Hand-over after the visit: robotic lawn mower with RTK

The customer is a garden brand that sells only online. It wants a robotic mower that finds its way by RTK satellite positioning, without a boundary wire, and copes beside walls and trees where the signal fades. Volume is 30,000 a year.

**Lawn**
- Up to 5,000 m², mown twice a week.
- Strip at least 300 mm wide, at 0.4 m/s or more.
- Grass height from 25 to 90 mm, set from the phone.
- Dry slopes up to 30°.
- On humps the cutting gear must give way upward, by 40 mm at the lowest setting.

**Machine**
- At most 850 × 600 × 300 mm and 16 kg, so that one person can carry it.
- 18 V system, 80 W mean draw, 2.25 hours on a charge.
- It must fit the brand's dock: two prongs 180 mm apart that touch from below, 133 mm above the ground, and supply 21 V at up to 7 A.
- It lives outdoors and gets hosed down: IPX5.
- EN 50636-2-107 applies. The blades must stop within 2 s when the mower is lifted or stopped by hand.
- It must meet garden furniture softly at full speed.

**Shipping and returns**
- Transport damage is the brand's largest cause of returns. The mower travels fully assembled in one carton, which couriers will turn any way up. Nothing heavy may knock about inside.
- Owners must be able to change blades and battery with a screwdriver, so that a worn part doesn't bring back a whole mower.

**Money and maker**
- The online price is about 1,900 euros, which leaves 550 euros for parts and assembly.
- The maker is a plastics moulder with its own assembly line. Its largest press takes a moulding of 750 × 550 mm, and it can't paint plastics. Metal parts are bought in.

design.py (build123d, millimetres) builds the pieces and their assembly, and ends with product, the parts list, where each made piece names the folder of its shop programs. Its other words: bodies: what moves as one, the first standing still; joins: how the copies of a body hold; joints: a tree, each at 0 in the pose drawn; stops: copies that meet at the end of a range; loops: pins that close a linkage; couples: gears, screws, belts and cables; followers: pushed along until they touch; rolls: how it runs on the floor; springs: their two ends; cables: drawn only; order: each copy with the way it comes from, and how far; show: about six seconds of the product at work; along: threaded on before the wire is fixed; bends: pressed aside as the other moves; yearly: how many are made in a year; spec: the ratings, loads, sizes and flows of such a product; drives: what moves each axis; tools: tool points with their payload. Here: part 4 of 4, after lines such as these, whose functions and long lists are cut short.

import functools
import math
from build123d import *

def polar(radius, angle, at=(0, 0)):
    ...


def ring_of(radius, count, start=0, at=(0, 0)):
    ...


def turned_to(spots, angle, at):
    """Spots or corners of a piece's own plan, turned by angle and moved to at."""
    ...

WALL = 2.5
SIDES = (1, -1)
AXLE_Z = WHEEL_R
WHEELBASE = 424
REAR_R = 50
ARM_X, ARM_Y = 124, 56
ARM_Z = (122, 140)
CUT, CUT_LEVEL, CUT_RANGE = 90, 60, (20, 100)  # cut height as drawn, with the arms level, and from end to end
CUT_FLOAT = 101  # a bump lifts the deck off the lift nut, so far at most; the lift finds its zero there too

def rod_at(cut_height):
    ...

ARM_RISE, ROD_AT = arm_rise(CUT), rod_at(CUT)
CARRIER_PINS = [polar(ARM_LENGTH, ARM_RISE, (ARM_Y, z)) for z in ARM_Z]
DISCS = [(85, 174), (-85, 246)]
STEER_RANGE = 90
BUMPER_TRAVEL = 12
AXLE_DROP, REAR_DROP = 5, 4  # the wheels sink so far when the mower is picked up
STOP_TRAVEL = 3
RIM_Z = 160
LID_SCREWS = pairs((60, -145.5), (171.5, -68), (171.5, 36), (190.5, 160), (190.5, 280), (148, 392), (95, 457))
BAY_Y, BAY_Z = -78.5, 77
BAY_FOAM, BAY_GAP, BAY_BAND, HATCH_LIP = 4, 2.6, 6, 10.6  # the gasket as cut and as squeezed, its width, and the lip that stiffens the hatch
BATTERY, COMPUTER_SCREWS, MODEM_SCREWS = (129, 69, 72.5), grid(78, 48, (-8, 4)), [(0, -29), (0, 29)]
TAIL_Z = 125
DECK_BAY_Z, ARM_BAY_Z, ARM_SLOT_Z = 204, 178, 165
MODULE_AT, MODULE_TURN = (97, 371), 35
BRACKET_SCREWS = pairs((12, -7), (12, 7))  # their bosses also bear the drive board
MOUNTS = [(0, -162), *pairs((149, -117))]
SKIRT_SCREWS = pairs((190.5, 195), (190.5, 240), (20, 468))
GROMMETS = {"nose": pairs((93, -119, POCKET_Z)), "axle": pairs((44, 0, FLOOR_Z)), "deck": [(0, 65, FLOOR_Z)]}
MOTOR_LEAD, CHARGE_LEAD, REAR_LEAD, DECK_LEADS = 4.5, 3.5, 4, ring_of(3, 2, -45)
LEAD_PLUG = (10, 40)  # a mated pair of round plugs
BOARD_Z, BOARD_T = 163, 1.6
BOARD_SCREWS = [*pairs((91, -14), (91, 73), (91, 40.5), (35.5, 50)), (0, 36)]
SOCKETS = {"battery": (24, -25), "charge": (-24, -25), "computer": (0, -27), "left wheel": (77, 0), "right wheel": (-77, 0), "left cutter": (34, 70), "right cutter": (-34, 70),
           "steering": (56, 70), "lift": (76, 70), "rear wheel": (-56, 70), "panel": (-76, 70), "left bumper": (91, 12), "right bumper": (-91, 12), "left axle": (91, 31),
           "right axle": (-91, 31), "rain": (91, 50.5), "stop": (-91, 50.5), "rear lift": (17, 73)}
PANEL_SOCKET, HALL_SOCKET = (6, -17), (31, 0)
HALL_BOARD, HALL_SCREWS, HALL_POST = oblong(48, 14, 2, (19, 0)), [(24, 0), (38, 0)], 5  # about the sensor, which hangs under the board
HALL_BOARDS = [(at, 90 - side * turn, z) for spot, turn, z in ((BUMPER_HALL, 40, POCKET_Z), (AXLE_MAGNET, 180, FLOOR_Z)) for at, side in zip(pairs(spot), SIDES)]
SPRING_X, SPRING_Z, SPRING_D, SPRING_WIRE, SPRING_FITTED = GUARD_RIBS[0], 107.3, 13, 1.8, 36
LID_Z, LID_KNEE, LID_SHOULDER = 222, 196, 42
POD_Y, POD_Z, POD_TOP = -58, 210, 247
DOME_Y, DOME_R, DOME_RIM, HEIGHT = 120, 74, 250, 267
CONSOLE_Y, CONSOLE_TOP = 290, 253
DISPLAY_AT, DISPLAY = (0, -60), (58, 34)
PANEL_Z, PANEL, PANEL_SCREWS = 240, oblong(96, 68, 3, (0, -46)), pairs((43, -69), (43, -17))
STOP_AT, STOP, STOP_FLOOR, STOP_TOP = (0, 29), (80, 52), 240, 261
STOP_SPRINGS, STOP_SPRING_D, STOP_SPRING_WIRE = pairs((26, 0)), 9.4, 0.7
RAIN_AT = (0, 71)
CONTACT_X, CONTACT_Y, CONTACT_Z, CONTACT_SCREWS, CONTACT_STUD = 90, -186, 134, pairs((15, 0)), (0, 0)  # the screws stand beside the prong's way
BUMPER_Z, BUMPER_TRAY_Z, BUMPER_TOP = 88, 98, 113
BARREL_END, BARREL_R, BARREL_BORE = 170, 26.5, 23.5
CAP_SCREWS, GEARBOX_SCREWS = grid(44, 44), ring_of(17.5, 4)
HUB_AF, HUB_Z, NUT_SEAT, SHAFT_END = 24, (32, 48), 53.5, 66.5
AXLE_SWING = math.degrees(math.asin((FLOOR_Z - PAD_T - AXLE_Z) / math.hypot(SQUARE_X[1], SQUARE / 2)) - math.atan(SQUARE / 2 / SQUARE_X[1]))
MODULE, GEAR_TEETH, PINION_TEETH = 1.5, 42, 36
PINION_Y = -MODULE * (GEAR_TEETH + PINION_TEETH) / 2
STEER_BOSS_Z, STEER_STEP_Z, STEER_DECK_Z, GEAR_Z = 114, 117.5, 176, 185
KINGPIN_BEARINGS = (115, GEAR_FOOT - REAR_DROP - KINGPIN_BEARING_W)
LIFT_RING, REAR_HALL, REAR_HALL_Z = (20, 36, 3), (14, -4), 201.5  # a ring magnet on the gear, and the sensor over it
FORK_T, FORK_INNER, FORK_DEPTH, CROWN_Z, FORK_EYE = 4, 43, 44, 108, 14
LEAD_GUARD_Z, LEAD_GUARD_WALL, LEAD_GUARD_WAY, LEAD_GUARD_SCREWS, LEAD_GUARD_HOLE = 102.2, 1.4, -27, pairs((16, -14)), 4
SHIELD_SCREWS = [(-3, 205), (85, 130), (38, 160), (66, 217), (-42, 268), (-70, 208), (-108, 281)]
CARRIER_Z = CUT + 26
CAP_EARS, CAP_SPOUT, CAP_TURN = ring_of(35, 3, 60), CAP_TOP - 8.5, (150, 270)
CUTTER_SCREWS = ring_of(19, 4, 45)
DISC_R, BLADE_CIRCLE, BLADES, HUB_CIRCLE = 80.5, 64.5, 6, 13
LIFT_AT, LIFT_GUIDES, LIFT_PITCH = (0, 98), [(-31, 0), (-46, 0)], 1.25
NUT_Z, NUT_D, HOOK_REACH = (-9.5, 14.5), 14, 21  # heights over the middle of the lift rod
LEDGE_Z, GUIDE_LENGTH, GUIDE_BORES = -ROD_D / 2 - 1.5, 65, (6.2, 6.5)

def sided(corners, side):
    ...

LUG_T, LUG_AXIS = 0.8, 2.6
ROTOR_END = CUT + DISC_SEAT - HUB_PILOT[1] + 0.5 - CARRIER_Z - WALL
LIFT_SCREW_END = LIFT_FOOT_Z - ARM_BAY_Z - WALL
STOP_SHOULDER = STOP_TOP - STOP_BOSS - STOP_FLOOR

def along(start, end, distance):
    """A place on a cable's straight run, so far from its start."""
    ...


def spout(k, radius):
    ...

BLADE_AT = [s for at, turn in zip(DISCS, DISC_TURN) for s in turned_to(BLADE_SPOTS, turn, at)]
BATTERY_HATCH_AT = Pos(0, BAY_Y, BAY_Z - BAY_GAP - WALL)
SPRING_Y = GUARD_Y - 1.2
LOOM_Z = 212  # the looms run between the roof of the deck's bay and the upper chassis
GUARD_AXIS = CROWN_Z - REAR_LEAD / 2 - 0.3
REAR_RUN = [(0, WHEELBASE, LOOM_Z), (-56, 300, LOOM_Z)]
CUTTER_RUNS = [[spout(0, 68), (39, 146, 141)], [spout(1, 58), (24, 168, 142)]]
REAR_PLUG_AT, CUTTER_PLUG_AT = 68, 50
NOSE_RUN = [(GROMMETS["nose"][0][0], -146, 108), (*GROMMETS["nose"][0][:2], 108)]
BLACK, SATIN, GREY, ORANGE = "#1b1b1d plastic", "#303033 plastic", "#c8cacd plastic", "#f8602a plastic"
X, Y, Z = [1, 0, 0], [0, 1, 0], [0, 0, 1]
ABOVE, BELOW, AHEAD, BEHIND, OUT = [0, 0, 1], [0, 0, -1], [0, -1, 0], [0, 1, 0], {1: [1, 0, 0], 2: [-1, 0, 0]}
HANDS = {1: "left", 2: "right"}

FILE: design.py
MADE = {
    "PP-GF30": {"Lower chassis": "#262628 plastic", "Battery hatch": SATIN, "Module hatch": SATIN, "Battery hood": BLACK, "Shield": "#28282a plastic", "Axle cover": SATIN},
    "PC-ABS": {"Upper chassis": BLACK},
    "ASA": {"Shell": GREY, "Bumper": "#2a2a2c plastic", "Tail handle": BLACK, "Camera housing": BLACK, "Dome": "#9a9da2 plastic", "Console": BLACK, "Stop button": "#e0282e plastic",
            "Wheel cover": "#4c4d50 plastic"},
    "TPE": {"Hub cap": "#5a5b5e plastic"},
    "PP": {"Skirt": BLACK, "Wheel": ORANGE},
    "PA6-GF30": {"Axle beam": "#262628 plastic", "End cap": BLACK, "Steering plate": SATIN, "Steering housing": BLACK, "Pivot block": BLACK, "Carrier": BLACK, "Motor cap": BLACK,
                 "Disc": "#424244 plastic", "Lift nut": BLACK, "Lift hanger": BLACK, "Lead guard": BLACK, "Brush holder": BLACK},
    "acetal (POM)": {"Steering gear": "white plastic", "Bumper mount": BLACK},
    "PC": {"Display window": "clear", "Camera window": "clear"},
    "rubber NR": {"Tyre": "#3a3a3c rubber", "Rear tyre": "#5a5a5c rubber"},
    "silicone": {"Chassis seal": "black rubber", "Keypad": "#77797d rubber"},
    # Closed-cell EPDM foam
    "foam": {name: "black rubber" for name in ("Battery gasket", "Module gasket", "Plate gasket", "Steering gasket", "Console gasket", "Pod gasket", "Dome gasket", "Battery pad")},
    "aluminium A380": {"Finned plate": "aluminium"},
    "aluminium 6061-T6": {"Disc hub": "aluminium"},
    "mild steel S235": {"Fork": "zinc steel", "Kingpin": "zinc steel"},
    "structural steel S355": {"Axle bracket": "black paint", "Deck arm": "black paint", "Deck post": "zinc steel"},
    # Quenched and tempered, to yield at 700 MPa
    "alloy steel 25CrMo4": {"Lift rod": "black paint"},
    "stainless steel 304": {"Axle pin": "stainless steel", "Block pin": "stainless steel", "Deck pin": "stainless steel", "Bumper spring": "stainless steel", "Stop spring": "stainless steel"},
    "stainless steel 420": {"Blade": "stainless steel"},
    "sintered steel": {"Wheel hub": "zinc steel", "Steering pinion": "steel"},
    "brass C260": {"Charging plate": "nickel"},
    "FR4": {"Drive board": "green", "Panel board": "green", "Hall board": "green"},
}
# Screws in metal threads carry a dry locking patch, and the blade inserts are knurled and pressed in hot
STANDARD = {
    "TAPPING 3.5x13": ["Skirt screw", "Brush screw", "Battery hatch screw", "Module hatch screw", "Plate screw", "Pod screw", "Dome screw", "Console screw", "Cover screw", "Block screw",
                       "Lift motor screw", "Post screw", "Cap screw", "Shield screw"],
    "TAPPING 3.5x9.5": ["Contact screw", "Hood screw", "Bumper screw"],
    "TAPPING 3.5x16": ["Lid screw", "End cap screw", "Steering screw"],
    "TAPPING 2.9x9.5": ["Computer screw", "Modem screw", "Board screw", "Camera screw", "Panel screw", "Guard screw"], "TAPPING 2.9x6.5": ["Hall screw"],
    "TAPPING 3.5x22": ["Tail screw"], "TAPPING 4.2x25": ["Shell front screw"], "TAPPING 4.2x32": ["Shell side screw"], "TAPPING 4.2x19": ["Mount screw"],
    "TAPPING 4.2x13": ["Bracket screw", "Shell corner screw"],
    "ISO7045 M3x8": ["Steering motor screw"], "ISO7045 M4x10": ["Cutter screw"], "ISO7045 M4x8": ["Disc screw"], "ISO7380 M4x10": ["Hub screw"],
    "STUD M4x10": ["Contact stud"], "DIN137 M4": ["Contact washer"], "ISO4032 M4": ["Contact nut"], "ISO7089 M10": ["Axle washer"], "ISO2338 4x30": ["Stop pin"],
    "ISO7040 M8": ["Wheel nut"], "INSERT M4x6": ["Blade insert"], "DIN6799 7": ["Axle clip"], "DIN6799 5": ["Block clip", "Deck clip"],
    "ORING 47x1.5": ["Barrel O-ring"], "ORING 57x1.5": ["Cup O-ring"], "ORING 46x1.5": ["Flange O-ring"], "ORING 12x1.5": ["Lift O-ring"], "ORING 4x1": ["Screw O-ring"],
    "MAGNET 10x5": ["Bumper magnet", "Axle magnet"],
}


def thread(d, pitch, z0, z1, at=(0, 0), male=False):
    return {"male": male, "d": d, "pitch": pitch, "from": [*at, z0], "to": [*at, z1]}


def unit(bought, grams, finish, material="steel", **more):
    return {"bought": bought, "grams": grams, "finish": finish, "material": material, **more}


WHEEL_DRIVE = "brushless motor with planetary gearbox 42 mm, 18 V 30 W, 76:1, with Hall sensors"
STEER_DRIVE = "DC motor with planetary gearbox 32 mm, 18 V 10 W, 189:1, with absolute magnetic encoder"
REAR_DRIVE = "geared brushless hub motor 82 mm, 18 V 25 W, with Hall sensors and two sealed bearings"
CUTTER_DRIVE = "brushless motor 52 mm, 18 V 60 W 2800 rpm, with Hall sensors, two ball bearings, shaft seal and keyed shaft"
LIFT_DRIVE = "DC motor with worm gearbox, 18 V 4 W 75 rpm, with encoder, shaft seal and M8 lead screw"
WHEEL_BEARING, KINGPIN_BEARING = "sealed ball bearing 6901-2RS 12x24x6", "sealed ball bearing 6803-2RS 17x26x5"
STOP_UNIT = "momentary stop switch 16 mm with panel seal, 4 mm stroke, two normally closed contacts, 24 V 1 A"
UNITS = {
    "Wheel gearbox": unit(WHEEL_DRIVE, 250, "steel", threads=[thread(3, 0.5, 0, -8, s) for s in GEARBOX_SCREWS]),
    "Wheel motor": unit(WHEEL_DRIVE, 200, "blackened steel"),
    "Wheel rotor": unit(WHEEL_DRIVE, 60, "steel"),
    "Wheel shaft": unit(WHEEL_DRIVE, 180, "steel", threads=[thread(8, 1.25, SHAFT_END, NUT_SEAT, male=True)]),
    "Steering gearbox": unit(STEER_DRIVE, 100, "steel", threads=[thread(3, 0.5, 0, -7, s) for s in ring_of(13, 4, 45)]),
    "Steering motor": unit(STEER_DRIVE, 75, "zinc steel"),
    "Steering rotor": unit(STEER_DRIVE, 20, "copper"),
    "Steering shaft": unit(STEER_DRIVE, 40, "steel"),
    "Hub motor axle": unit(REAR_DRIVE, 560, "zinc steel", threads=[thread(10, 1.5, s * 61, s * FORK_INNER, male=True) for s in SIDES]),
    "Hub motor shell": unit(REAR_DRIVE, 340, "black paint", "aluminium"),
    "Cutter motor": unit(CUTTER_DRIVE, 320, "aluminium", "aluminium", threads=[thread(4, 0.7, 0, 9, s) for s in CUTTER_SCREWS]),
    "Cutter rotor": unit(CUTTER_DRIVE, 120, "steel", threads=[thread(4, 0.7, ROTOR_END, ROTOR_END + 11)]),
    "Lift motor": unit(LIFT_DRIVE, 150, "zinc steel"),
    "Lift screw": unit(LIFT_DRIVE, 30, "stainless steel", "stainless steel", threads=[thread(8, LIFT_PITCH, LIFT_SCREW_END, -4, male=True)]),
    "Stop switch": unit(STOP_UNIT, 9, BLACK, "PA6", threads=[thread(16, 1, -16, 0, male=True)]),
    "Switch nut": unit("panel nut M16x1", 2, "nickel", "brass", threads=[thread(16, 1, 0, -3)]),
    "Stop plunger": unit(STOP_UNIT, 3, "stainless steel", "stainless steel", threads=[thread(4, -1.4, STOP_SHOULDER + 8, STOP_SHOULDER, male=True)]),
    "Battery": unit("lithium-ion battery pack 18 V 12 Ah (5S4P 18650, 3 Ah cells) with protection board and thermistor", 1200, "#2456a8 plastic", "ABS"),
    "Navigation computer": unit("navigation computer module 10 TOPS with RTK receiver, gyroscope and Wi-Fi, 5 V 6 W", 110, "aluminium", "aluminium"),
    "Modem": unit("4G modem module with antenna, 5 V 2 W", 25, "green plastic", "FR4"),
    "Camera": unit("stereo and time-of-flight camera module with LED headlights, 5 V 3 W", 70, BLACK, "aluminium"),
    "Antenna": unit("multi-band GNSS antenna 104 mm, self-adhesive", 130, "#d8d0b8 plastic", "ceramic"),
    "Display": unit("LCD module 2.4 inch, 3.3 V 0.2 W, on foam tape", 18, "#10141c plastic", "glass"),
    "Rain sensor": unit("two-pin rain sensor 14 mm with panel seal", 5, "stainless steel", "PA6", threads=[thread(14, 1, -8, 0, male=True)]),
    "Sensor nut": unit("panel nut M14x1", 2, "nickel", "brass", threads=[thread(14, 1, 0, -3)]),
    "Brush": unit("nylon strip brush 49 mm", 6, ORANGE, "PA6"),
    "Blade screw": unit("mower blade shoulder screw M4x6", 1.6, "stainless steel", "stainless steel", threads=[thread(4, 0.7, 0, -6, male=True)]),
    "Gearbox screw": unit("sealing pan head screw M3x8 with an O-ring under its head", 0.6, "stainless steel", "stainless steel", threads=[thread(3, 0.5, 0, -8, male=True)]),
    "Axle nut": unit("flange nut DIN 6923 M10", 11, "zinc steel", threads=[thread(10, 1.5, 0, 10)]),
    "Lift guide": unit("grooved pin ISO 8741 6x65", 14, "stainless steel", "stainless steel"),
    "Pinion circlip": unit("circlip DIN 471 8x0.8", 0.2, "blackened steel", "spring steel", flexible=True),
    "Wheel bearing outer ring": unit(WHEEL_BEARING, 8, "steel"),
    "Wheel bearing inner ring": unit(WHEEL_BEARING, 3, "steel"),
    "Kingpin bearing outer ring": unit(KINGPIN_BEARING, 5, "steel"),
    "Kingpin bearing inner ring": unit(KINGPIN_BEARING, 3, "steel"),
    "Wheel washer": unit("wide washer ISO 7093 M8", 6, "zinc steel"),
    "Kingpin circlip": unit("circlip DIN 471 17x1", 1, "blackened steel", "spring steel", flexible=True),
    "Hub washer": unit("wide washer ISO 7093 M4", 0.8, "stainless steel", "stainless steel"),
    "Lip seal": unit("radial shaft seal 12x25x5", 4, "black rubber", "rubber NBR"),
    "Kingpin seal": unit("wiper and shaft seal 17x25x4", 2, "black rubber", "rubber NBR"),
    "Lift ring": unit("bonded ferrite ring magnet 36 x 20 x 3, 0.26 T along its axis", 8, BLACK, "ceramic"),
    "Ring lug": unit("crimped ring terminal M4 for 2.5 mm2, tinned", 1, "nickel", "copper"),
    "Cutter plug": unit("sealed round plug and socket 10 mm, keyed, 3 x 8 A and 5 signal pins, moulded onto their leads", 5, BLACK, "PA6"),
    "Rear plug": unit("sealed round plug and socket 10 mm, keyed, 3 x 4 A and 5 signal pins, moulded onto their leads", 5, BLACK, "PA6"),
    "Cable tie": unit("cable tie 2.5 mm", 0.1, "white plastic", "PA6"),
    "Fork tie": unit("cable tie 2.5 mm, UV-stable", 0.2, "white plastic", "PA6", flexible=True),
    "Axle bush": unit("flanged plain bearing 8x10x9", 0.5, BLACK, "PA6"),
    "Arm bush": unit("flanged plain bearing 6x7x2.9", 0.1, BLACK, "PA6"),
    "Nose grommet": unit("split sealing grommet 11 mm for 3.5 mm cable", 1.5, "black rubber", "rubber EPDM"),
    "Axle boot": unit("cable bellows with a grommet for a 20 mm hole at each end", 5, "black rubber", "rubber EPDM"),
    "Lead sleeve": unit("split push-in sealing sleeve 11 mm for 4.5 mm cable", 0.6, "black rubber", "rubber EPDM"),
    "Kingpin plug": unit("split ribbed wire seal 11 mm for 4 mm cable", 1.3, "black rubber", "silicone"),
    "Deck grommet": unit("split sealing grommet 15 mm for two 4.5 mm cables", 1, "black rubber", "rubber EPDM"),
    "Axle stop": unit("push-in rubber buffer 10 x 3", 0.4, "black rubber", "rubber NR"),
    "Axle spring": unit("push-in solid rubber spring 14 x 26, 50 Shore A", 5, "black rubber", "rubber NR"),
    "Vent plug": unit("barbed membrane vent 4 mm", 0.1, "black rubber", "TPE"),
    "Breather": unit("barbed membrane vent 4 mm", 0.1, "black rubber", "TPE"),
    "Thermal pad": unit("soft thermal gap pad 32 x 22 x 2", 4, "#8fa8c8 rubber", "silicone"),
}
pieces = {name: {"folder": name.lower().replace(" ", "_"), "material": material, "finish": finish} for material, some in MADE.items() for name, finish in some.items()}
pieces |= {name: {"bought": size} for size, names in STANDARD.items() for name in names} | UNITS
for dark in ("Skirt screw", "Block screw", "Shell side screw"):
    pieces[dark]["finish"] = "blackened steel"
pieces["Lift nut"]["threads"] = [thread(8, LIFT_PITCH, *NUT_Z)]


def each(name, count, k=1):
    """The k-th set of so many copies."""
    return [f"{name}-{(k - 1) * count + n + 1}" for n in range(count)]


def one(k, *names):
    return [f"{name}-{k}" for name in names]


def put(what, way=ABOVE, travel=60):
    return {"put": [what] if isinstance(what, str) else what, "from": way, "travel": travel}


def group(name, first, *steps):
    return {"group": name, "steps": [{"put": [first] if isinstance(first, str) else first}, *steps]}


def hinge(name, parent, at, axis, moves=None, **more):
    return {"name": name, "type": "hinge", "on": parent, "moves": moves or name, "at": list(at), "axis": axis, **more}


def nut_travel(cut_height):
    return rod_at(cut_height)[1] - ROD_AT[1]


def screw_turn(cut_height):
    return -360 * nut_travel(cut_height) / LIFT_PITCH


FLOAT = nut_travel(CUT_FLOAT) - nut_travel(CUT_RANGE[0])
bodies = {
    "frame": ["Lower chassis-1"],
    "axle": [*one(1, "Axle beam", "Axle pin", "Axle clip"), *each("End cap screw", 8), *each("Gearbox screw", 8), *each("Wheel bearing outer ring", 4),
             *[c for k in HANDS for c in one(k, "Axle bush", "Axle magnet", "End cap", "Barrel O-ring", "Wheel gearbox", "Wheel motor", "Lip seal")]],
    "kingpin rings": each("Kingpin bearing inner ring", 2),
    "fork": [*one(1, "Fork", "Kingpin", "Kingpin circlip", "Kingpin plug", "Steering gear", "Lift ring", "Hub motor axle", "Lead guard", "Fork tie"), *each("Guard screw", 2),
             *each("Axle washer", 2), *each("Axle nut", 2)],
    "rear wheel": one(1, "Hub motor shell", "Rear tyre"),
    "steering pinion": one(1, "Steering pinion", "Steering shaft", "Pinion circlip"),
    "steering rotor": ["Steering rotor-1"],
    "lift screw": ["Lift screw-1"],
    "lift nut": ["Lift nut-1"],
    "hanger": ["Lift hanger-1"],
    "upper arms": [*each("Deck arm", 2), *each("Arm bush", 4), "Lift rod-1"],
    "deck": ["Carrier-1", "Shield-1", *each("Shield screw", len(SHIELD_SCREWS)), *each("Post screw", 4), *each("Deck pin", 4), *each("Deck clip", 4), *each("Cutter screw", 8), *each("Cap screw", 6),
             *[c for k in HANDS for c in one(k, "Deck post", "Cutter motor", "Flange O-ring", "Cup O-ring", "Motor cap", "Lead sleeve", "Cutter plug")]],
    "bumper": ["Bumper-1", "Bumper screw-1", *each("Bumper magnet", 2)],
    "stop button": [*one(1, "Stop button", "Stop plunger"), *each("Stop pin", 2)],
}
joints = [
    {"name": "axle swing", "type": "turn-slide", "on": "frame", "moves": "axle", "at": [0, 0, AXLE_Z], "axis": BELOW, "about": Y,
     "range": {"slide": [0, AXLE_DROP], "turn": [-AXLE_SWING, AXLE_SWING]}, "lifted": True},
    hinge("steering", "frame", (0, WHEELBASE, CROWN_Z), Z, "kingpin rings", range=[-STEER_RANGE, STEER_RANGE]),
    {"name": "rear drop", "type": "slide", "on": "kingpin rings", "moves": "fork", "at": [0, WHEELBASE, KINGPIN_BEARINGS[0]], "axis": BELOW, "range": [0, REAR_DROP], "lifted": True},
    hinge("rear wheel", "fork", (0, WHEELBASE, REAR_R), X),
    hinge("steering pinion", "frame", (0, WHEELBASE + PINION_Y, GEAR_Z), Z),
    hinge("steering rotor", "frame", (0, WHEELBASE + PINION_Y, STEER_DECK_Z - 40), Z),
    hinge("lift screw", "frame", (*LIFT_AT, ARM_BAY_Z), Z, range=[screw_turn(c) for c in CUT_RANGE[::-1]]),
    {"name": "lift nut", "type": "slide", "on": "frame", "moves": "lift nut", "at": [*LIFT_AT, ROD_AT[1]], "axis": Z, "range": [nut_travel(c) for c in CUT_RANGE]},
    {"name": "deck float", "type": "slide", "on": "lift nut", "moves": "hanger", "at": [*LIFT_AT, ROD_AT[1] + LEDGE_Z], "axis": Z, "range": [0, FLOAT], "after": {"lift screw": screw_turn(CUT_RANGE[0])}},
    hinge("upper arms", "frame", (0, ARM_Y, ARM_Z[1]), X),
    hinge("deck", "upper arms", (0, *CARRIER_PINS[1]), X),
    {"name": "bumper", "type": "slide", "on": "frame", "moves": "bumper", "at": [*MOUNTS[0], BUMPER_TRAY_Z], "axis": Y, "range": [0, BUMPER_TRAVEL]},
    {"name": "stop button", "type": "slide", "on": "frame", "moves": "stop button", "at": [0, CONSOLE_Y + STOP_AT[1], STOP_FLOOR], "axis": BELOW, "range": [0, STOP_TRAVEL]},
]
couples = [
    {"follows": "steering pinion", "drive": "steering", "ratio": -GEAR_TEETH / PINION_TEETH, "between": one(1, "Steering pinion", "Steering gear")},
    {"follows": "steering rotor", "drive": "steering pinion", "ratio": 189, "between": one(1, "Steering rotor", "Steering shaft"), "unit": True},
    {"follows": "lift nut", "drive": "lift screw", "ratio": -LIFT_PITCH / 360, "between": one(1, "Lift nut", "Lift screw")},
]
drives = [
    {"joint": "steering", "by": one(1, "Steering motor", "Steering rotor"), "rated": 3, "peak": 6, "speed": 90},
    {"joint": "rear wheel", "by": one(1, "Hub motor axle", "Hub motor shell"), "rated": 2, "peak": 4, "speed": 520},
    {"joint": "lift screw", "by": one(1, "Lift motor", "Lift screw"), "rated": 0.25, "peak": 0.6, "speed": 450},
]
loops = [{"between": ["hanger", "upper arms"], "type": "slot", "along": Y, "at": [0, *ROD_AT], "axis": X}]
joins = [
    ["Kingpin-1", "Fork-1", "weld"], ["Rear tyre-1", "Hub motor shell-1", "glue"], ["Kingpin plug-1", "Kingpin-1", "press"],
    ["Kingpin bearing outer ring-1", "Steering plate-1", "press"], ["Kingpin bearing outer ring-2", "Steering housing-1", "press"], ["Tail handle-1", "Shell-1", "glue"],
    ["Camera window-1", "Camera housing-1", "glue"], ["Display window-1", "Console-1", "glue"], ["Display-1", "Panel board-1", "glue"], ["Antenna-1", "Upper chassis-1", "glue"],
    ["Keypad-1", "Console-1", "press"], *[[copy, "Lower chassis-1", "press"] for copy in ("Deck grommet-1", *each("Nose grommet", 2), *each("Axle boot", 2), *each("Lift guide", 2))],
    # The foam has adhesive on one side, which keeps it in place while its cover is fitted
    ["Battery pad-1", "Battery-1", "glue"], ["Steering gasket-1", "Steering plate-1", "glue"], *[[*one(k, "Plate gasket", "Finned plate"), "glue"] for k in HANDS],
    *[[copy, "Upper chassis-1", "glue"] for copy in one(1, "Pod gasket", "Dome gasket", "Console gasket")],
    ["Fork tie-1", "Fork-1", "tie"], ["Kingpin seal-1", "Steering plate-1", "press"], ["Lift ring-1", "Steering gear-1", "press"],
    *[[f"{pin} pin-{n}", f"{holder}-{2 - n % 2}", "press"] for pin, holder in (("Block", "Pivot block"), ("Deck", "Deck post")) for n in range(1, 5)],
    ["Breather-1", "Upper chassis-1", "press"], *[[plug, f"Finned plate-{k}", "press"] for k in HANDS for plug in each("Vent plug", 2, k)],
    *[[bush, f"Deck arm-{k}", "press"] for k in range(1, 5) for bush in each("Arm bush", 2, k)],
]
for k, hand in HANDS.items():
    side, disc_at = SIDES[k - 1], DISCS[k - 1]
    bodies[f"{hand} wheel"] = [*one(k, "Wheel shaft", "Wheel hub", "Wheel", "Tyre", "Wheel cover", "Wheel washer", "Wheel nut", "Hub cap"), *each("Wheel bearing inner ring", 2, k)]
    bodies[f"{hand} rotor"] = one(k, "Wheel rotor")
    bodies[f"{hand} lower arm"] = [f"Deck arm-{k + 2}", *each("Arm bush", 2, k + 2)]
    bodies[f"{hand} disc"] = [*one(k, "Cutter rotor", "Disc hub", "Hub washer", "Hub screw", "Disc"), *each("Disc screw", 3, k), *each("Blade insert", BLADES, k), *each("Blade screw", BLADES, k)]
    joints += [hinge(f"{hand} wheel", "axle", (side * BARREL_END, 0, AXLE_Z), X), hinge(f"{hand} rotor", "axle", (side * (BARREL_END - 80), 0, AXLE_Z), X),
               hinge(f"{hand} lower arm", "frame", (side * ARM_X, ARM_Y, ARM_Z[0]), X), hinge(f"{hand} disc", "deck", (*disc_at, CARRIER_Z), Z)]
    loops.append({"between": [f"{hand} lower arm", "deck"], "at": [side * ARM_X, *CARRIER_PINS[0]], "axis": X})
    couples.append({"follows": f"{hand} rotor", "drive": f"{hand} wheel", "ratio": 76, "between": one(k, "Wheel rotor", "Wheel shaft"), "unit": True})
    drives += [{"joint": f"{hand} wheel", "by": one(k, "Wheel motor", "Wheel rotor"), "rated": 5, "peak": 10, "speed": 240},
               {"joint": f"{hand} disc", "by": one(k, "Cutter motor", "Cutter rotor"), "rated": 0.2, "peak": 0.3, "speed": 16800}]
    joins += [[*one(k, "Tyre", "Wheel"), "press"], [*one(k, "Hub cap", "Wheel cover"), "press"], [*one(k, "Lip seal", "End cap"), "press"], [f"Axle bush-{k}", "Axle beam-1", "press"],
              [f"Axle magnet-{k}", "Axle beam-1", "glue"], [f"Bumper magnet-{k}", "Bumper-1", "glue"], [f"Axle stop-{k}", "Lower chassis-1", "press"], [*one(k, "Brush", "Brush holder"), "glue"],
              [*one(k, "Thermal pad", "Finned plate"), "glue"], [*one(k, "Lead sleeve", "Motor cap"), "press"], *[[outer, f"End cap-{k}", "press"] for outer in each("Wheel bearing outer ring", 2, k)],
              [f"Axle spring-{k}", "Lower chassis-1", "press"], [f"Deck arm-{k}", "Lift rod-1", "weld"], [f"Stop pin-{k}", "Stop button-1", "press"], [*one(k, "Contact stud", "Charging plate"), "press"],
              *[[insert, f"Disc-{k}", "press"] for insert in each("Blade insert", BLADES, k)]]
    # The wheels' inner rings are a close push fit on their shafts, and the shoulders under the outer rings locate them
    joins += [[inner, f"Wheel shaft-{k}", "press"] for inner in each("Wheel bearing inner ring", 2, k)]
for n, spot in enumerate(BLADE_AT):
    bodies[f"blade {n + 1}"] = [f"Blade-{n + 1}"]
    joints.append(hinge(f"blade {n + 1}", f"{HANDS[n // BLADES + 1]} disc", (*spot, CUT), Z, holds_by="load"))


def drive_unit(k):
    bearings = [put(one(n, "Wheel bearing outer ring", "Wheel bearing inner ring"), way) for n, way in ((2 * k - 1, OUT[3 - k]), (2 * k, OUT[k]))]
    return [group(f"{HANDS[k]} cap", f"End cap-{k}", *bearings),
            group(f"{HANDS[k]} drive", one(k, "Wheel gearbox", "Wheel motor", "Wheel rotor", "Wheel shaft"), put(f"@{HANDS[k]} cap", OUT[k]), put(each("Gearbox screw", 4, k), OUT[k]), put(f"Lip seal-{k}", OUT[k]))]


def sideways(name, count, inward=False, travel=45):
    """Copies that stand left and right in turn, each put in from its own side."""
    return [put(each(name, count)[k - 1::2], OUT[3 - k if inward else k], travel) for k in HANDS]


order = [
    {"put": ["Lower chassis-1"]},
    put([*each("Nose grommet", 2), "Deck grommet-1", *each("Axle stop", 2), *each("Axle spring", 2), *each("Lift guide", 2)], BELOW, 110),
    *[step for k in HANDS for step in (group(f"{HANDS[k]} sink", f"Finned plate-{k}", put(each("Vent plug", 2, k), BELOW, 20), put(one(k, "Plate gasket", "Thermal pad"))), put(f"@{HANDS[k]} sink", BELOW, 90))],
    put(each("Plate screw", 8), BELOW, 90), put(each("Hall board", 4), ABOVE, 80), put(each("Hall screw", 8), ABOVE, 80),
    put("Skirt-1", BELOW, 120), put(each("Skirt screw", len(SKIRT_SCREWS)), BELOW, 120),
    # Steering
    group("steering drive", "Steering housing-1", put(one(1, "Steering gearbox", "Steering motor", "Steering rotor", "Steering shaft"), BELOW, 80), put(each("Steering motor screw", 4)),
          put(one(2, "Kingpin bearing outer ring", "Kingpin bearing inner ring"))),
    put(each("Screw O-ring", 4), ABOVE, 90), put("@steering drive", ABOVE, 100),
    group("steering cover", "Steering plate-1", put(one(1, "Kingpin bearing outer ring", "Kingpin bearing inner ring"), BELOW), put(one(1, "Kingpin seal", "Steering gasket"))),
    put("@steering cover", BELOW, 90), put(each("Steering screw", 4), BELOW, 90),
    group("rear wheel", one(1, "Hub motor axle", "Hub motor shell"), put("Rear tyre-1", OUT[1], 110)),
    group("fork", "Fork-1", put("Kingpin-1"), put("Lead guard-1", BELOW, 90), put(each("Guard screw", 2), ABOVE, 110), put("@rear wheel", BELOW), *sideways("Axle washer", 2),
          *sideways("Axle nut", 2), {"put": ["Fork tie-1"], "in_place": "tied"}),
    put("@fork", BELOW, 160), put("Steering gear-1"), put("Lift ring-1"), put("Kingpin circlip-1", OUT[2], 30), put("Steering pinion-1"), put("Pinion circlip-1", OUT[2], 20),
    put("Kingpin plug-1"), put("Hall board-5"), put(each("Hall screw", 2, 5)), put("Rear plug-1"),
    # Front axle
    put("Axle bracket-1", BELOW, 110), put(each("Bracket screw", len(BRACKET_SCREWS)), BELOW, 110),
    *drive_unit(1), *drive_unit(2),
    group("axle", "Axle beam-1", put("Axle bush-1", BEHIND), put("Axle bush-2", AHEAD), put([*each("Axle magnet", 2), *each("Axle boot", 2)]), *sideways("Barrel O-ring", 2),
          *[step for k in HANDS for step in (put(f"@{HANDS[k]} drive", OUT[k], 120), put(each("End cap screw", 4, k), OUT[k]))]),
    put("@axle", BELOW, 100), put("Axle pin-1", BEHIND, 45), put("Axle clip-1", BELOW, 50),
    # Deck
    group("upper arms", "Lift rod-1", put(each("Deck arm", 2), BELOW, 30), *[put(each("Arm bush", 2, k), OUT[3 - k], 20) for k in HANDS]),
    *[group(f"{HANDS[k]} lower arm", f"Deck arm-{k + 2}", put(each("Arm bush", 2, k + 2), OUT[3 - k], 20)) for k in HANDS],
    *[group(f"{HANDS[k]} motor cap", f"Motor cap-{k}", put(f"Lead sleeve-{k}", [*polar(1, CAP_TURN[k - 1]), 0], 15)) for k in HANDS],
    group("deck", "Carrier-1", put(each("Flange O-ring", 2)), *[put(one(k, "Cutter motor", "Cutter rotor")) for k in HANDS], put(each("Cutter screw", 8), BELOW), put(each("Disc hub", 2), BELOW),
          put(each("Hub washer", 2), BELOW), put(each("Hub screw", 2), BELOW), put(each("Cup O-ring", 2)), *[put(f"@{HANDS[k]} motor cap") for k in HANDS], put(each("Cap screw", 6)),
          put(each("Deck post", 2)), put(each("Post screw", 4)), *[put(f"@{HANDS[k]} lower arm", OUT[k]) for k in HANDS], put("@upper arms"), *sideways("Deck pin", 4), put(each("Deck clip", 4), AHEAD, 15),
          put(each("Pivot block", 2), AHEAD), *sideways("Block pin", 4), put(each("Block clip", 4), AHEAD, 15), put(each("Cutter plug", 2)), put("Lift hanger-1", AHEAD, 30)),
    put("@deck", BELOW, 150), put(each("Block screw", 8), BELOW, 110), put("Lift nut-1", BELOW, 110),
    put("Lift O-ring-1"), put(one(1, "Lift motor", "Lift screw"), ABOVE, 100), put(each("Lift motor screw", 3)),
    put("Axle cover-1", BELOW, 90), put(each("Cover screw", 6), BELOW, 90),
    # Electronics and upper chassis
    put("Drive board-1"), put(each("Board screw", len(BOARD_SCREWS))), put("Battery hood-1"), put(each("Hood screw", 4)), put("Navigation computer-1"), put(each("Computer screw", 4)),
    group("module hatch", "Module hatch-1", put("Module gasket-1"), put("Modem-1"), put(each("Modem screw", 2))), put("@module hatch", BELOW, 140), put(each("Module hatch screw", 4), BELOW, 140),
    group("panel", "Panel board-1", put("Display-1")),
    group("stop button", "Stop button-1", put(each("Stop pin", 2), BELOW), put(one(1, "Stop switch", "Stop plunger"), BELOW)),
    group("console", "Console-1", put("Keypad-1", BELOW), put("@panel", BELOW), put(each("Panel screw", 4), BELOW), put("Display window-1"), put("Rain sensor-1"),
          put(each("Stop spring", 2)), put("@stop button"), put(one(1, "Switch nut", "Sensor nut"), BELOW)),
    group("pod", "Camera housing-1", put("Camera window-1", AHEAD)),
    group("lid", "Upper chassis-1", put(one(1, "Breather", "Camera", "Antenna", "Pod gasket", "Dome gasket", "Console gasket")), put(each("Camera screw", 2)),
          put("@pod"), put(each("Pod screw", 4), BELOW, 80), put("Dome-1"), put(each("Dome screw", 4), BELOW, 80), put("@console"), put(each("Console screw", 6), BELOW, 80)),
    put("Chassis seal-1", ABOVE, 70), put("@lid", ABOVE, 70), put(each("Lid screw", len(LID_SCREWS)), ABOVE, 120), put(each("Tail screw", 2), BELOW, 150),
    group("battery", "Battery-1", put("Battery pad-1")), put("@battery", BELOW, 110),
    group("battery hatch", "Battery hatch-1", put("Battery gasket-1")), put("@battery hatch", BELOW), put(each("Battery hatch screw", 4), BELOW),
    # Shell, bumper, wheels and discs
    *[group(f"{HANDS[k]} contact", f"Charging plate-{k}", put(f"Contact stud-{k}", BELOW, 20), *[put(copy, ABOVE, 20) for copy in one(k, "Ring lug", "Contact washer", "Contact nut")]) for k in HANDS],
    *[put(f"@{HANDS[k]} contact", BELOW, 140) for k in HANDS], put(each("Contact screw", 4), BELOW, 140), put("Cable tie-1", BELOW),
    group("shell", "Shell-1", put("Tail handle-1", BEHIND)),
    put("@shell", ABOVE, 170), put([*each("Shell front screw", 2), *each("Shell corner screw", 2), *each("Shell side screw", 4)], BELOW, 180),
    group("bumper", "Bumper-1", put(each("Bumper magnet", 2)), put("Bumper screw-1", BELOW), put(each("Bumper spring", 2))), put("@bumper", BELOW, 80), put(each("Bumper mount", 3), BELOW), put(each("Mount screw", 3), BELOW),
    *[step for k in HANDS for step in (group(f"{HANDS[k]} wheel", f"Wheel-{k}", put(f"Tyre-{k}", OUT[3 - k]), put(f"Wheel hub-{k}", OUT[3 - k])), put(f"@{HANDS[k]} wheel", OUT[k], 90),
                                       *[put(copy, OUT[k]) for copy in one(k, "Wheel cover", "Wheel washer", "Wheel nut", "Hub cap")],
                                       group(f"{HANDS[k]} brush", f"Brush holder-{k}", put(f"Brush-{k}", AHEAD)), put(f"@{HANDS[k]} brush", BELOW, 100), put(f"Brush screw-{k}", BELOW, 100))],
    put("Shield-1", BELOW, 120), put(each("Shield screw", len(SHIELD_SCREWS)), BELOW, 120),
    *[step for k in HANDS for step in (group(f"{HANDS[k]} disc", f"Disc-{k}", put(each("Blade insert", BLADES, k))), put(f"@{HANDS[k]} disc", BELOW, 110), put(each("Disc screw", 3, k), BELOW, 110))],
    put(each("Blade", 2 * BLADES), BELOW, 100), put(each("Blade screw", 2 * BLADES), BELOW, 100),
]


def lead(d, *way, finish="black rubber", bend=3.4):
    """A cable along straight runs with bends of so many diameters. A body's name stands before the corners that it carries."""
    corners, body = [], "frame"
    for step in way:
        if isinstance(step, str):
            body = step
        else:
            corners.append((body, Vector(step)))
    runs = [(b - a).normalized() for (_, a), (_, b) in zip(corners, corners[1:])]
    points = [(*corners[0], runs[0])]
    for (body, corner), come, go in zip(corners[1:], runs, runs[1:]):
        reach = bend * d * math.tan(math.radians(come.get_angle(go)) / 2)
        points += [(body, corner - come * reach, come), (body, corner + go * reach, go)]
    points.append((*corners[-1], runs[-1]))
    return {"d": d, "finish": finish, "through": [[body, [round(v, 2) for v in at], [round(v, 3) for v in run]] for body, at, run in points]}


def plug(socket, height, aside=0):
    """The last corners of a cable that drops from that height into a socket of the drive board."""
    x, y = SOCKETS[socket]
    return [(x + aside, y, height), (x + aside, y, BOARD_Z + BOARD_T + 3)]


def plug_end(run, at, side):
    """Where a lead enters a plug that lies so far along that run; side is -1 toward the run's start."""
    return tuple(along(*run, at + side * (LEAD_PLUG[1] / 2 - 2)).position)


def hanging(first, second):
    """The corners of a service loop that hangs behind the deck's bay, between two places."""
    return [(*first, LOOM_Z), (*first, LOOP_Z), (*second, LOOP_Z), (*second, LOOM_Z)]


LOOP_Z = 160
DECK_EXITS = turned_to(DECK_LEADS, 0, GROMMETS["deck"][0])
HEADER_Y, HEADER_Z = BAY_Y + 18, RIM_Z + WALL + 15
MODEM_SOCKET = turned_to([(0, 18)], MODULE_TURN, MODULE_AT)[0]
REAR_HALL_SOCKET = turned_to([HALL_SOCKET], 0, (REAR_HALL[0], WHEELBASE + REAR_HALL[1]))[0]

# Rails: PACK 18 V (15 to 21 V) from the battery, 4.5 A mean and 25 A with every bridge at its limit, through a 30 A fuse, a main switch of two transistors and a shunt.
#        The power key or the dock closes the main switch, and the controller holds it; switched off, the mower takes only leakage.
#        The dock (21 V, 7 A) charges through the two plates, a 10 A fuse and a switch that the controller closes by the dock's voltage, the shunt and the pack's thermistor.
#        While the controller has no supply the dock closes that switch itself, which wakes a pack that has cut out.
#        5 V 3 A from a step-down converter on PACK: the motors' Hall sensors and, behind a transistor, the navigation computer with camera and modem.
#        3.3 V 0.5 A from a regulator on 5 V: controller, encoders, Hall boards, panel board and display.
# Left, right and rear wheel (limited to 3.5 A) and both cutters (6 A): one 8 A three-phase bridge each; phases and Hall sensors share one eight-core cable.
# Steering (1.5 A) and lift (0.8 A): one H-bridge each; motor and encoder share one six-core cable. All motors brake through their bridges.
# Stop button: two contacts on a four-core cable. One tells the controller, which brakes at once. The other clears a latch that only the start key sets again; a third of a second later
#        gates block all pulses and the H-bridges' current limit falls to nothing. PACK itself keeps the bridges awake, so their low sides short the windings without the controller.
# Hall boards (two for the bumper, two for the front axle, one for the rear wheel): three-core cables to analogue inputs. Rain sensor: two cores to an analogue input.
# Lift: when the front axle or the rear wheel sinks, or a lead of their sensors breaks, comparators block the cutters' pulses within 50 ms. Tilt: an accelerometer on the drive board.
# Panel board: supply, a serial line, and the power and start keys. Navigation computer: supply and a serial line. Camera, modem and antenna plug into the computer.
# Every lead passes its holes with the plug or lug on, and split seals close them. The leads of lid, modem and battery have a service loop, so that they are plugged with the cover held clear.
cables = [
    lead(6, (53, BAY_Y + 12, BATTERY_HATCH_AT.position.Z + HATCH_LIP + BATTERY[2] + 9), (53, BAY_Y + 12, 190), (68, 50, 200), (24, 50, 200), *plug("battery", 194)),
    lead(3.5, (13, HEADER_Y, HEADER_Z), (13, HEADER_Y, 194), *plug("computer", 194)),
    lead(3, (0, POD_Y - 21, POD_Z + 22), (0, POD_Y + 20, POD_Z + 22), (0, POD_Y + 20, 198), (-46, 50, 198), (-20, 54, 190), (10, -10, 200), (18, HEADER_Y, 200), (18, HEADER_Y, HEADER_Z)),
    lead(3, (*MODEM_SOCKET, TAIL_Z + 16), (*MODEM_SOCKET, 200), (128, 330, 200), (128, 330, LOOP_Z), (104, 312, LOOP_Z), (104, 312, LOOM_Z), (68, 250, LOOM_Z), (68, 45, LOOM_Z), (36, -20, 199),
         (23, HEADER_Y, 199), (23, HEADER_Y, HEADER_Z)),
    lead(2, (0, DOME_Y, LID_Z), (0, DOME_Y, LOOM_Z - 1), (-8, 210, LOOM_Z - 1), (-28, 210, LOOM_Z - 1), (-12, 30, LOOM_Z - 1), (-12, -20, 203), (18, BAY_Y - 5, 203), (18, BAY_Y - 5, HEADER_Z - 3),
         finish="grey rubber"),
    lead(3.5, (PANEL_SOCKET[0], CONSOLE_Y + PANEL_SOCKET[1], PANEL_Z - 3), (PANEL_SOCKET[0], CONSOLE_Y + 2, PANEL_Z - 3), (PANEL_SOCKET[0], CONSOLE_Y + 2, LOOM_Z), *hanging((-56, 312), (-84, 312)),
         (-76, 140, LOOM_Z), *plug("panel", LOOM_Z)),
    lead(0.3, (32, CONSOLE_Y + DISPLAY_AT[1], PANEL_Z + 4), (35, CONSOLE_Y + DISPLAY_AT[1], PANEL_Z + 2.5), (39, CONSOLE_Y + DISPLAY_AT[1], PANEL_Z + 2.5), finish="orange plastic"),
    lead(3, (0, CONSOLE_Y + STOP_AT[1] - 8, 228), (-4, CONSOLE_Y + 12, 228), (-10, CONSOLE_Y - 10, LOOM_Z), (-40, CONSOLE_Y - 14, LOOM_Z), *hanging((-70, 326), (-98, 326)), (-91, 140, LOOM_Z),
         *plug("stop", LOOM_Z), finish="red rubber"),
    lead(2.5, (0, CONSOLE_Y + RAIN_AT[1], CONSOLE_TOP - 8), (0, CONSOLE_Y + RAIN_AT[1], 228), (-17, CONSOLE_Y + 30, 228), (-8, CONSOLE_Y + 14, 228), (14, CONSOLE_Y - 8, LOOM_Z),
         *hanging((64, 274), (88, 274)), (91, 140, LOOM_Z), *plug("rain", LOOM_Z)),
    lead(3.5, (LIFT_AT[0] + 62, LIFT_AT[1] - 2.5, 193), (SOCKETS["lift"][0], LIFT_AT[1] - 2.5, 193), *plug("lift", 193)),
    lead(3.5, (4, WHEELBASE + PINION_Y + 13.4, 134), (9, WHEELBASE + PINION_Y / 2, 134), (48, WHEELBASE + PINION_Y / 2, 134), (48, WHEELBASE + PINION_Y / 2, LOOM_Z), *plug("steering", LOOM_Z)),
    # The rear wheel's lead goes round the fork, through the guard and up the hollow kingpin, where it twists
    lead(REAR_LEAD, "fork", (50, WHEELBASE, REAR_R), (71, WHEELBASE, REAR_R), *[(x, WHEELBASE + LEAD_GUARD_WAY, GUARD_AXIS) for x in (54, 0)], (0, WHEELBASE + 3, GUARD_AXIS),
         (0, WHEELBASE + 3, 135), (0, WHEELBASE, 165), "frame", REAR_RUN[0], plug_end(REAR_RUN, REAR_PLUG_AT, -1), bend=3.1),
    lead(REAR_LEAD, plug_end(REAR_RUN, REAR_PLUG_AT, 1), REAR_RUN[1], *plug("rear wheel", LOOM_Z)),
    lead(2.5, (*REAR_HALL_SOCKET, REAR_HALL_Z + BOARD_T + 2), (*REAR_HALL_SOCKET, LOOM_Z + 2), (30, 300, LOOM_Z), *plug("rear lift", LOOM_Z)),
]

for k, hand in HANDS.items():
    side, (nose_x, nose_y, _), (axle_x, _, _) = SIDES[k - 1], GROMMETS["nose"][k - 1], GROMMETS["axle"][k - 1]
    run, deck_exit = CUTTER_RUNS[k - 1], DECK_EXITS[k - 1]
    cables += [
        # The cutter's lead runs under the lift rod, near the arms' pivots
        lead(MOTOR_LEAD, "deck", spout(k - 1, 6), run[0], plug_end(run, CUTTER_PLUG_AT, -1)),
        lead(MOTOR_LEAD, "deck", plug_end(run, CUTTER_PLUG_AT, 1), run[1], "upper arms", (42 + 4 * side, 112, 140), "frame", (*deck_exit, 131), (*deck_exit, 194), *plug(f"{hand} cutter", 194)),
        lead(MOTOR_LEAD, "axle", (side * (BARREL_END - 108), 0, AXLE_Z), (axle_x, 0, AXLE_Z), "frame", (axle_x, 0, 186), *plug(f"{hand} wheel", 186)),
        lead(CHARGE_LEAD, (side * CONTACT_X, CONTACT_Y + 8, CONTACT_Z + LUG_AXIS), (side * CONTACT_X, -156, CONTACT_Z + LUG_AXIS), *sided(NOSE_RUN, side), (nose_x, nose_y, 165), (nose_x, -34, 183),
             *plug("charge", 183, 2 * side)),
    ]
    for (at, angle, z), socket, height in ((HALL_BOARDS[k - 1], "bumper", 174), (HALL_BOARDS[k + 1], "axle", 180)):
        hall = turned_to([HALL_SOCKET], angle, at)[0]
        cables.append(lead(2.5, (*hall, z + WALL + HALL_POST + BOARD_T + 3), (*hall, height), *plug(f"{hand} {socket}", 180)))

product = {
    "name": "Robotic lawn mower with RTK, three-wheel drive",
    "yearly": 30000,
    "pieces": pieces,
    "bodies": bodies,
    "joins": joins,
    "joints": joints,
    "stops": [{"joint": "axle swing.turn", "at": -side * AXLE_SWING, "between": ["Axle beam-1", f"Axle stop-{k}"]} for k, side in zip(HANDS, SIDES)]
    + [{"joint": "axle swing.slide", "at": at, "between": one(1, "Axle pin", "Axle bracket")} for at in (0, AXLE_DROP)]
    + [{"joint": "rear drop", "at": at, "between": [copy, f"Kingpin bearing inner ring-{k}"]} for k, at, copy in ((1, 0, "Kingpin-1"), (2, REAR_DROP, "Steering gear-1"))]
    + [{"joint": "deck float", "at": at, "between": pair} for at, pair in ((0, one(1, "Lift hanger", "Lift nut")), (FLOAT, one(1, "Lift rod", "Lower chassis")))]
    + [{"joint": "bumper", "at": at, "between": ["Bumper-1", "Bumper mount-1"]} for at in (0, BUMPER_TRAVEL)]
    + [{"joint": "stop button", "at": at, "between": pair} for at, pair in ((0, one(1, "Stop plunger", "Stop switch")), (STOP_TRAVEL, one(1, "Stop button", "Console")))],
    "loops": loops,
    "couples": couples,
    "followers": [{"joint": "deck float", "between": one(1, "Lift hanger", "Lift nut"), "toward": -1}],
    "springs": [{"copy": f"Bumper spring-{k}", "from": ["frame", [side * SPRING_X, SPRING_Y, SPRING_Z]], "to": ["bumper", [side * SPRING_X, SPRING_Y - SPRING_FITTED, SPRING_Z]]} for k, side in zip(HANDS, SIDES)]
    + [{"copy": f"Stop spring-{k}", "from": ["frame", [x, CONSOLE_Y + STOP_AT[1], STOP_FLOOR]], "to": ["stop button", [x, CONSOLE_Y + STOP_AT[1], STOP_TOP - WALL]]} for k, (x, _) in zip(HANDS, STOP_SPRINGS)],
    "bends": [[copy, "Axle beam-1"] for k in HANDS for copy in one(k, "Axle boot", "Axle spring")],
    "rolls": {"along": AHEAD, "wheels": [["left wheel", "Tyre-1"], ["right wheel", "Tyre-2"], ["rear wheel", "Rear tyre-1"]]},
    "drives": drives,
    "tools": [{"on": f"Disc-{k}", "at": [*at, CUT], "payload_kg": 0} for k, at in zip(HANDS, DISCS)],
    "cables": cables,
    "order": order,
    "show": [
        {"move": {"lift screw": screw_turn(35), "left disc": 360, "right disc": -360}, "seconds": 1.5},
        {"move": {"roll": 450, "left disc": 2160, "right disc": -2160}, "seconds": 2, "steady": True},
        {"move": {"steering": 60, "left disc": 2880, "right disc": -2880}, "seconds": 0.8},
        {"move": {"steering": -45, "bumper": BUMPER_TRAVEL, "left disc": 3600, "right disc": -3600}, "seconds": 1},
        {"move": {"steering": 0, "bumper": 0, "roll": 250, "lift screw": 0, "stop button": STOP_TRAVEL}, "seconds": 1.2},
    ],
    "spec": {"size": [741, 513, HEIGHT], "grams": 14500, "volts": 18, "watts": 80, "run_hours": 2.25},
}
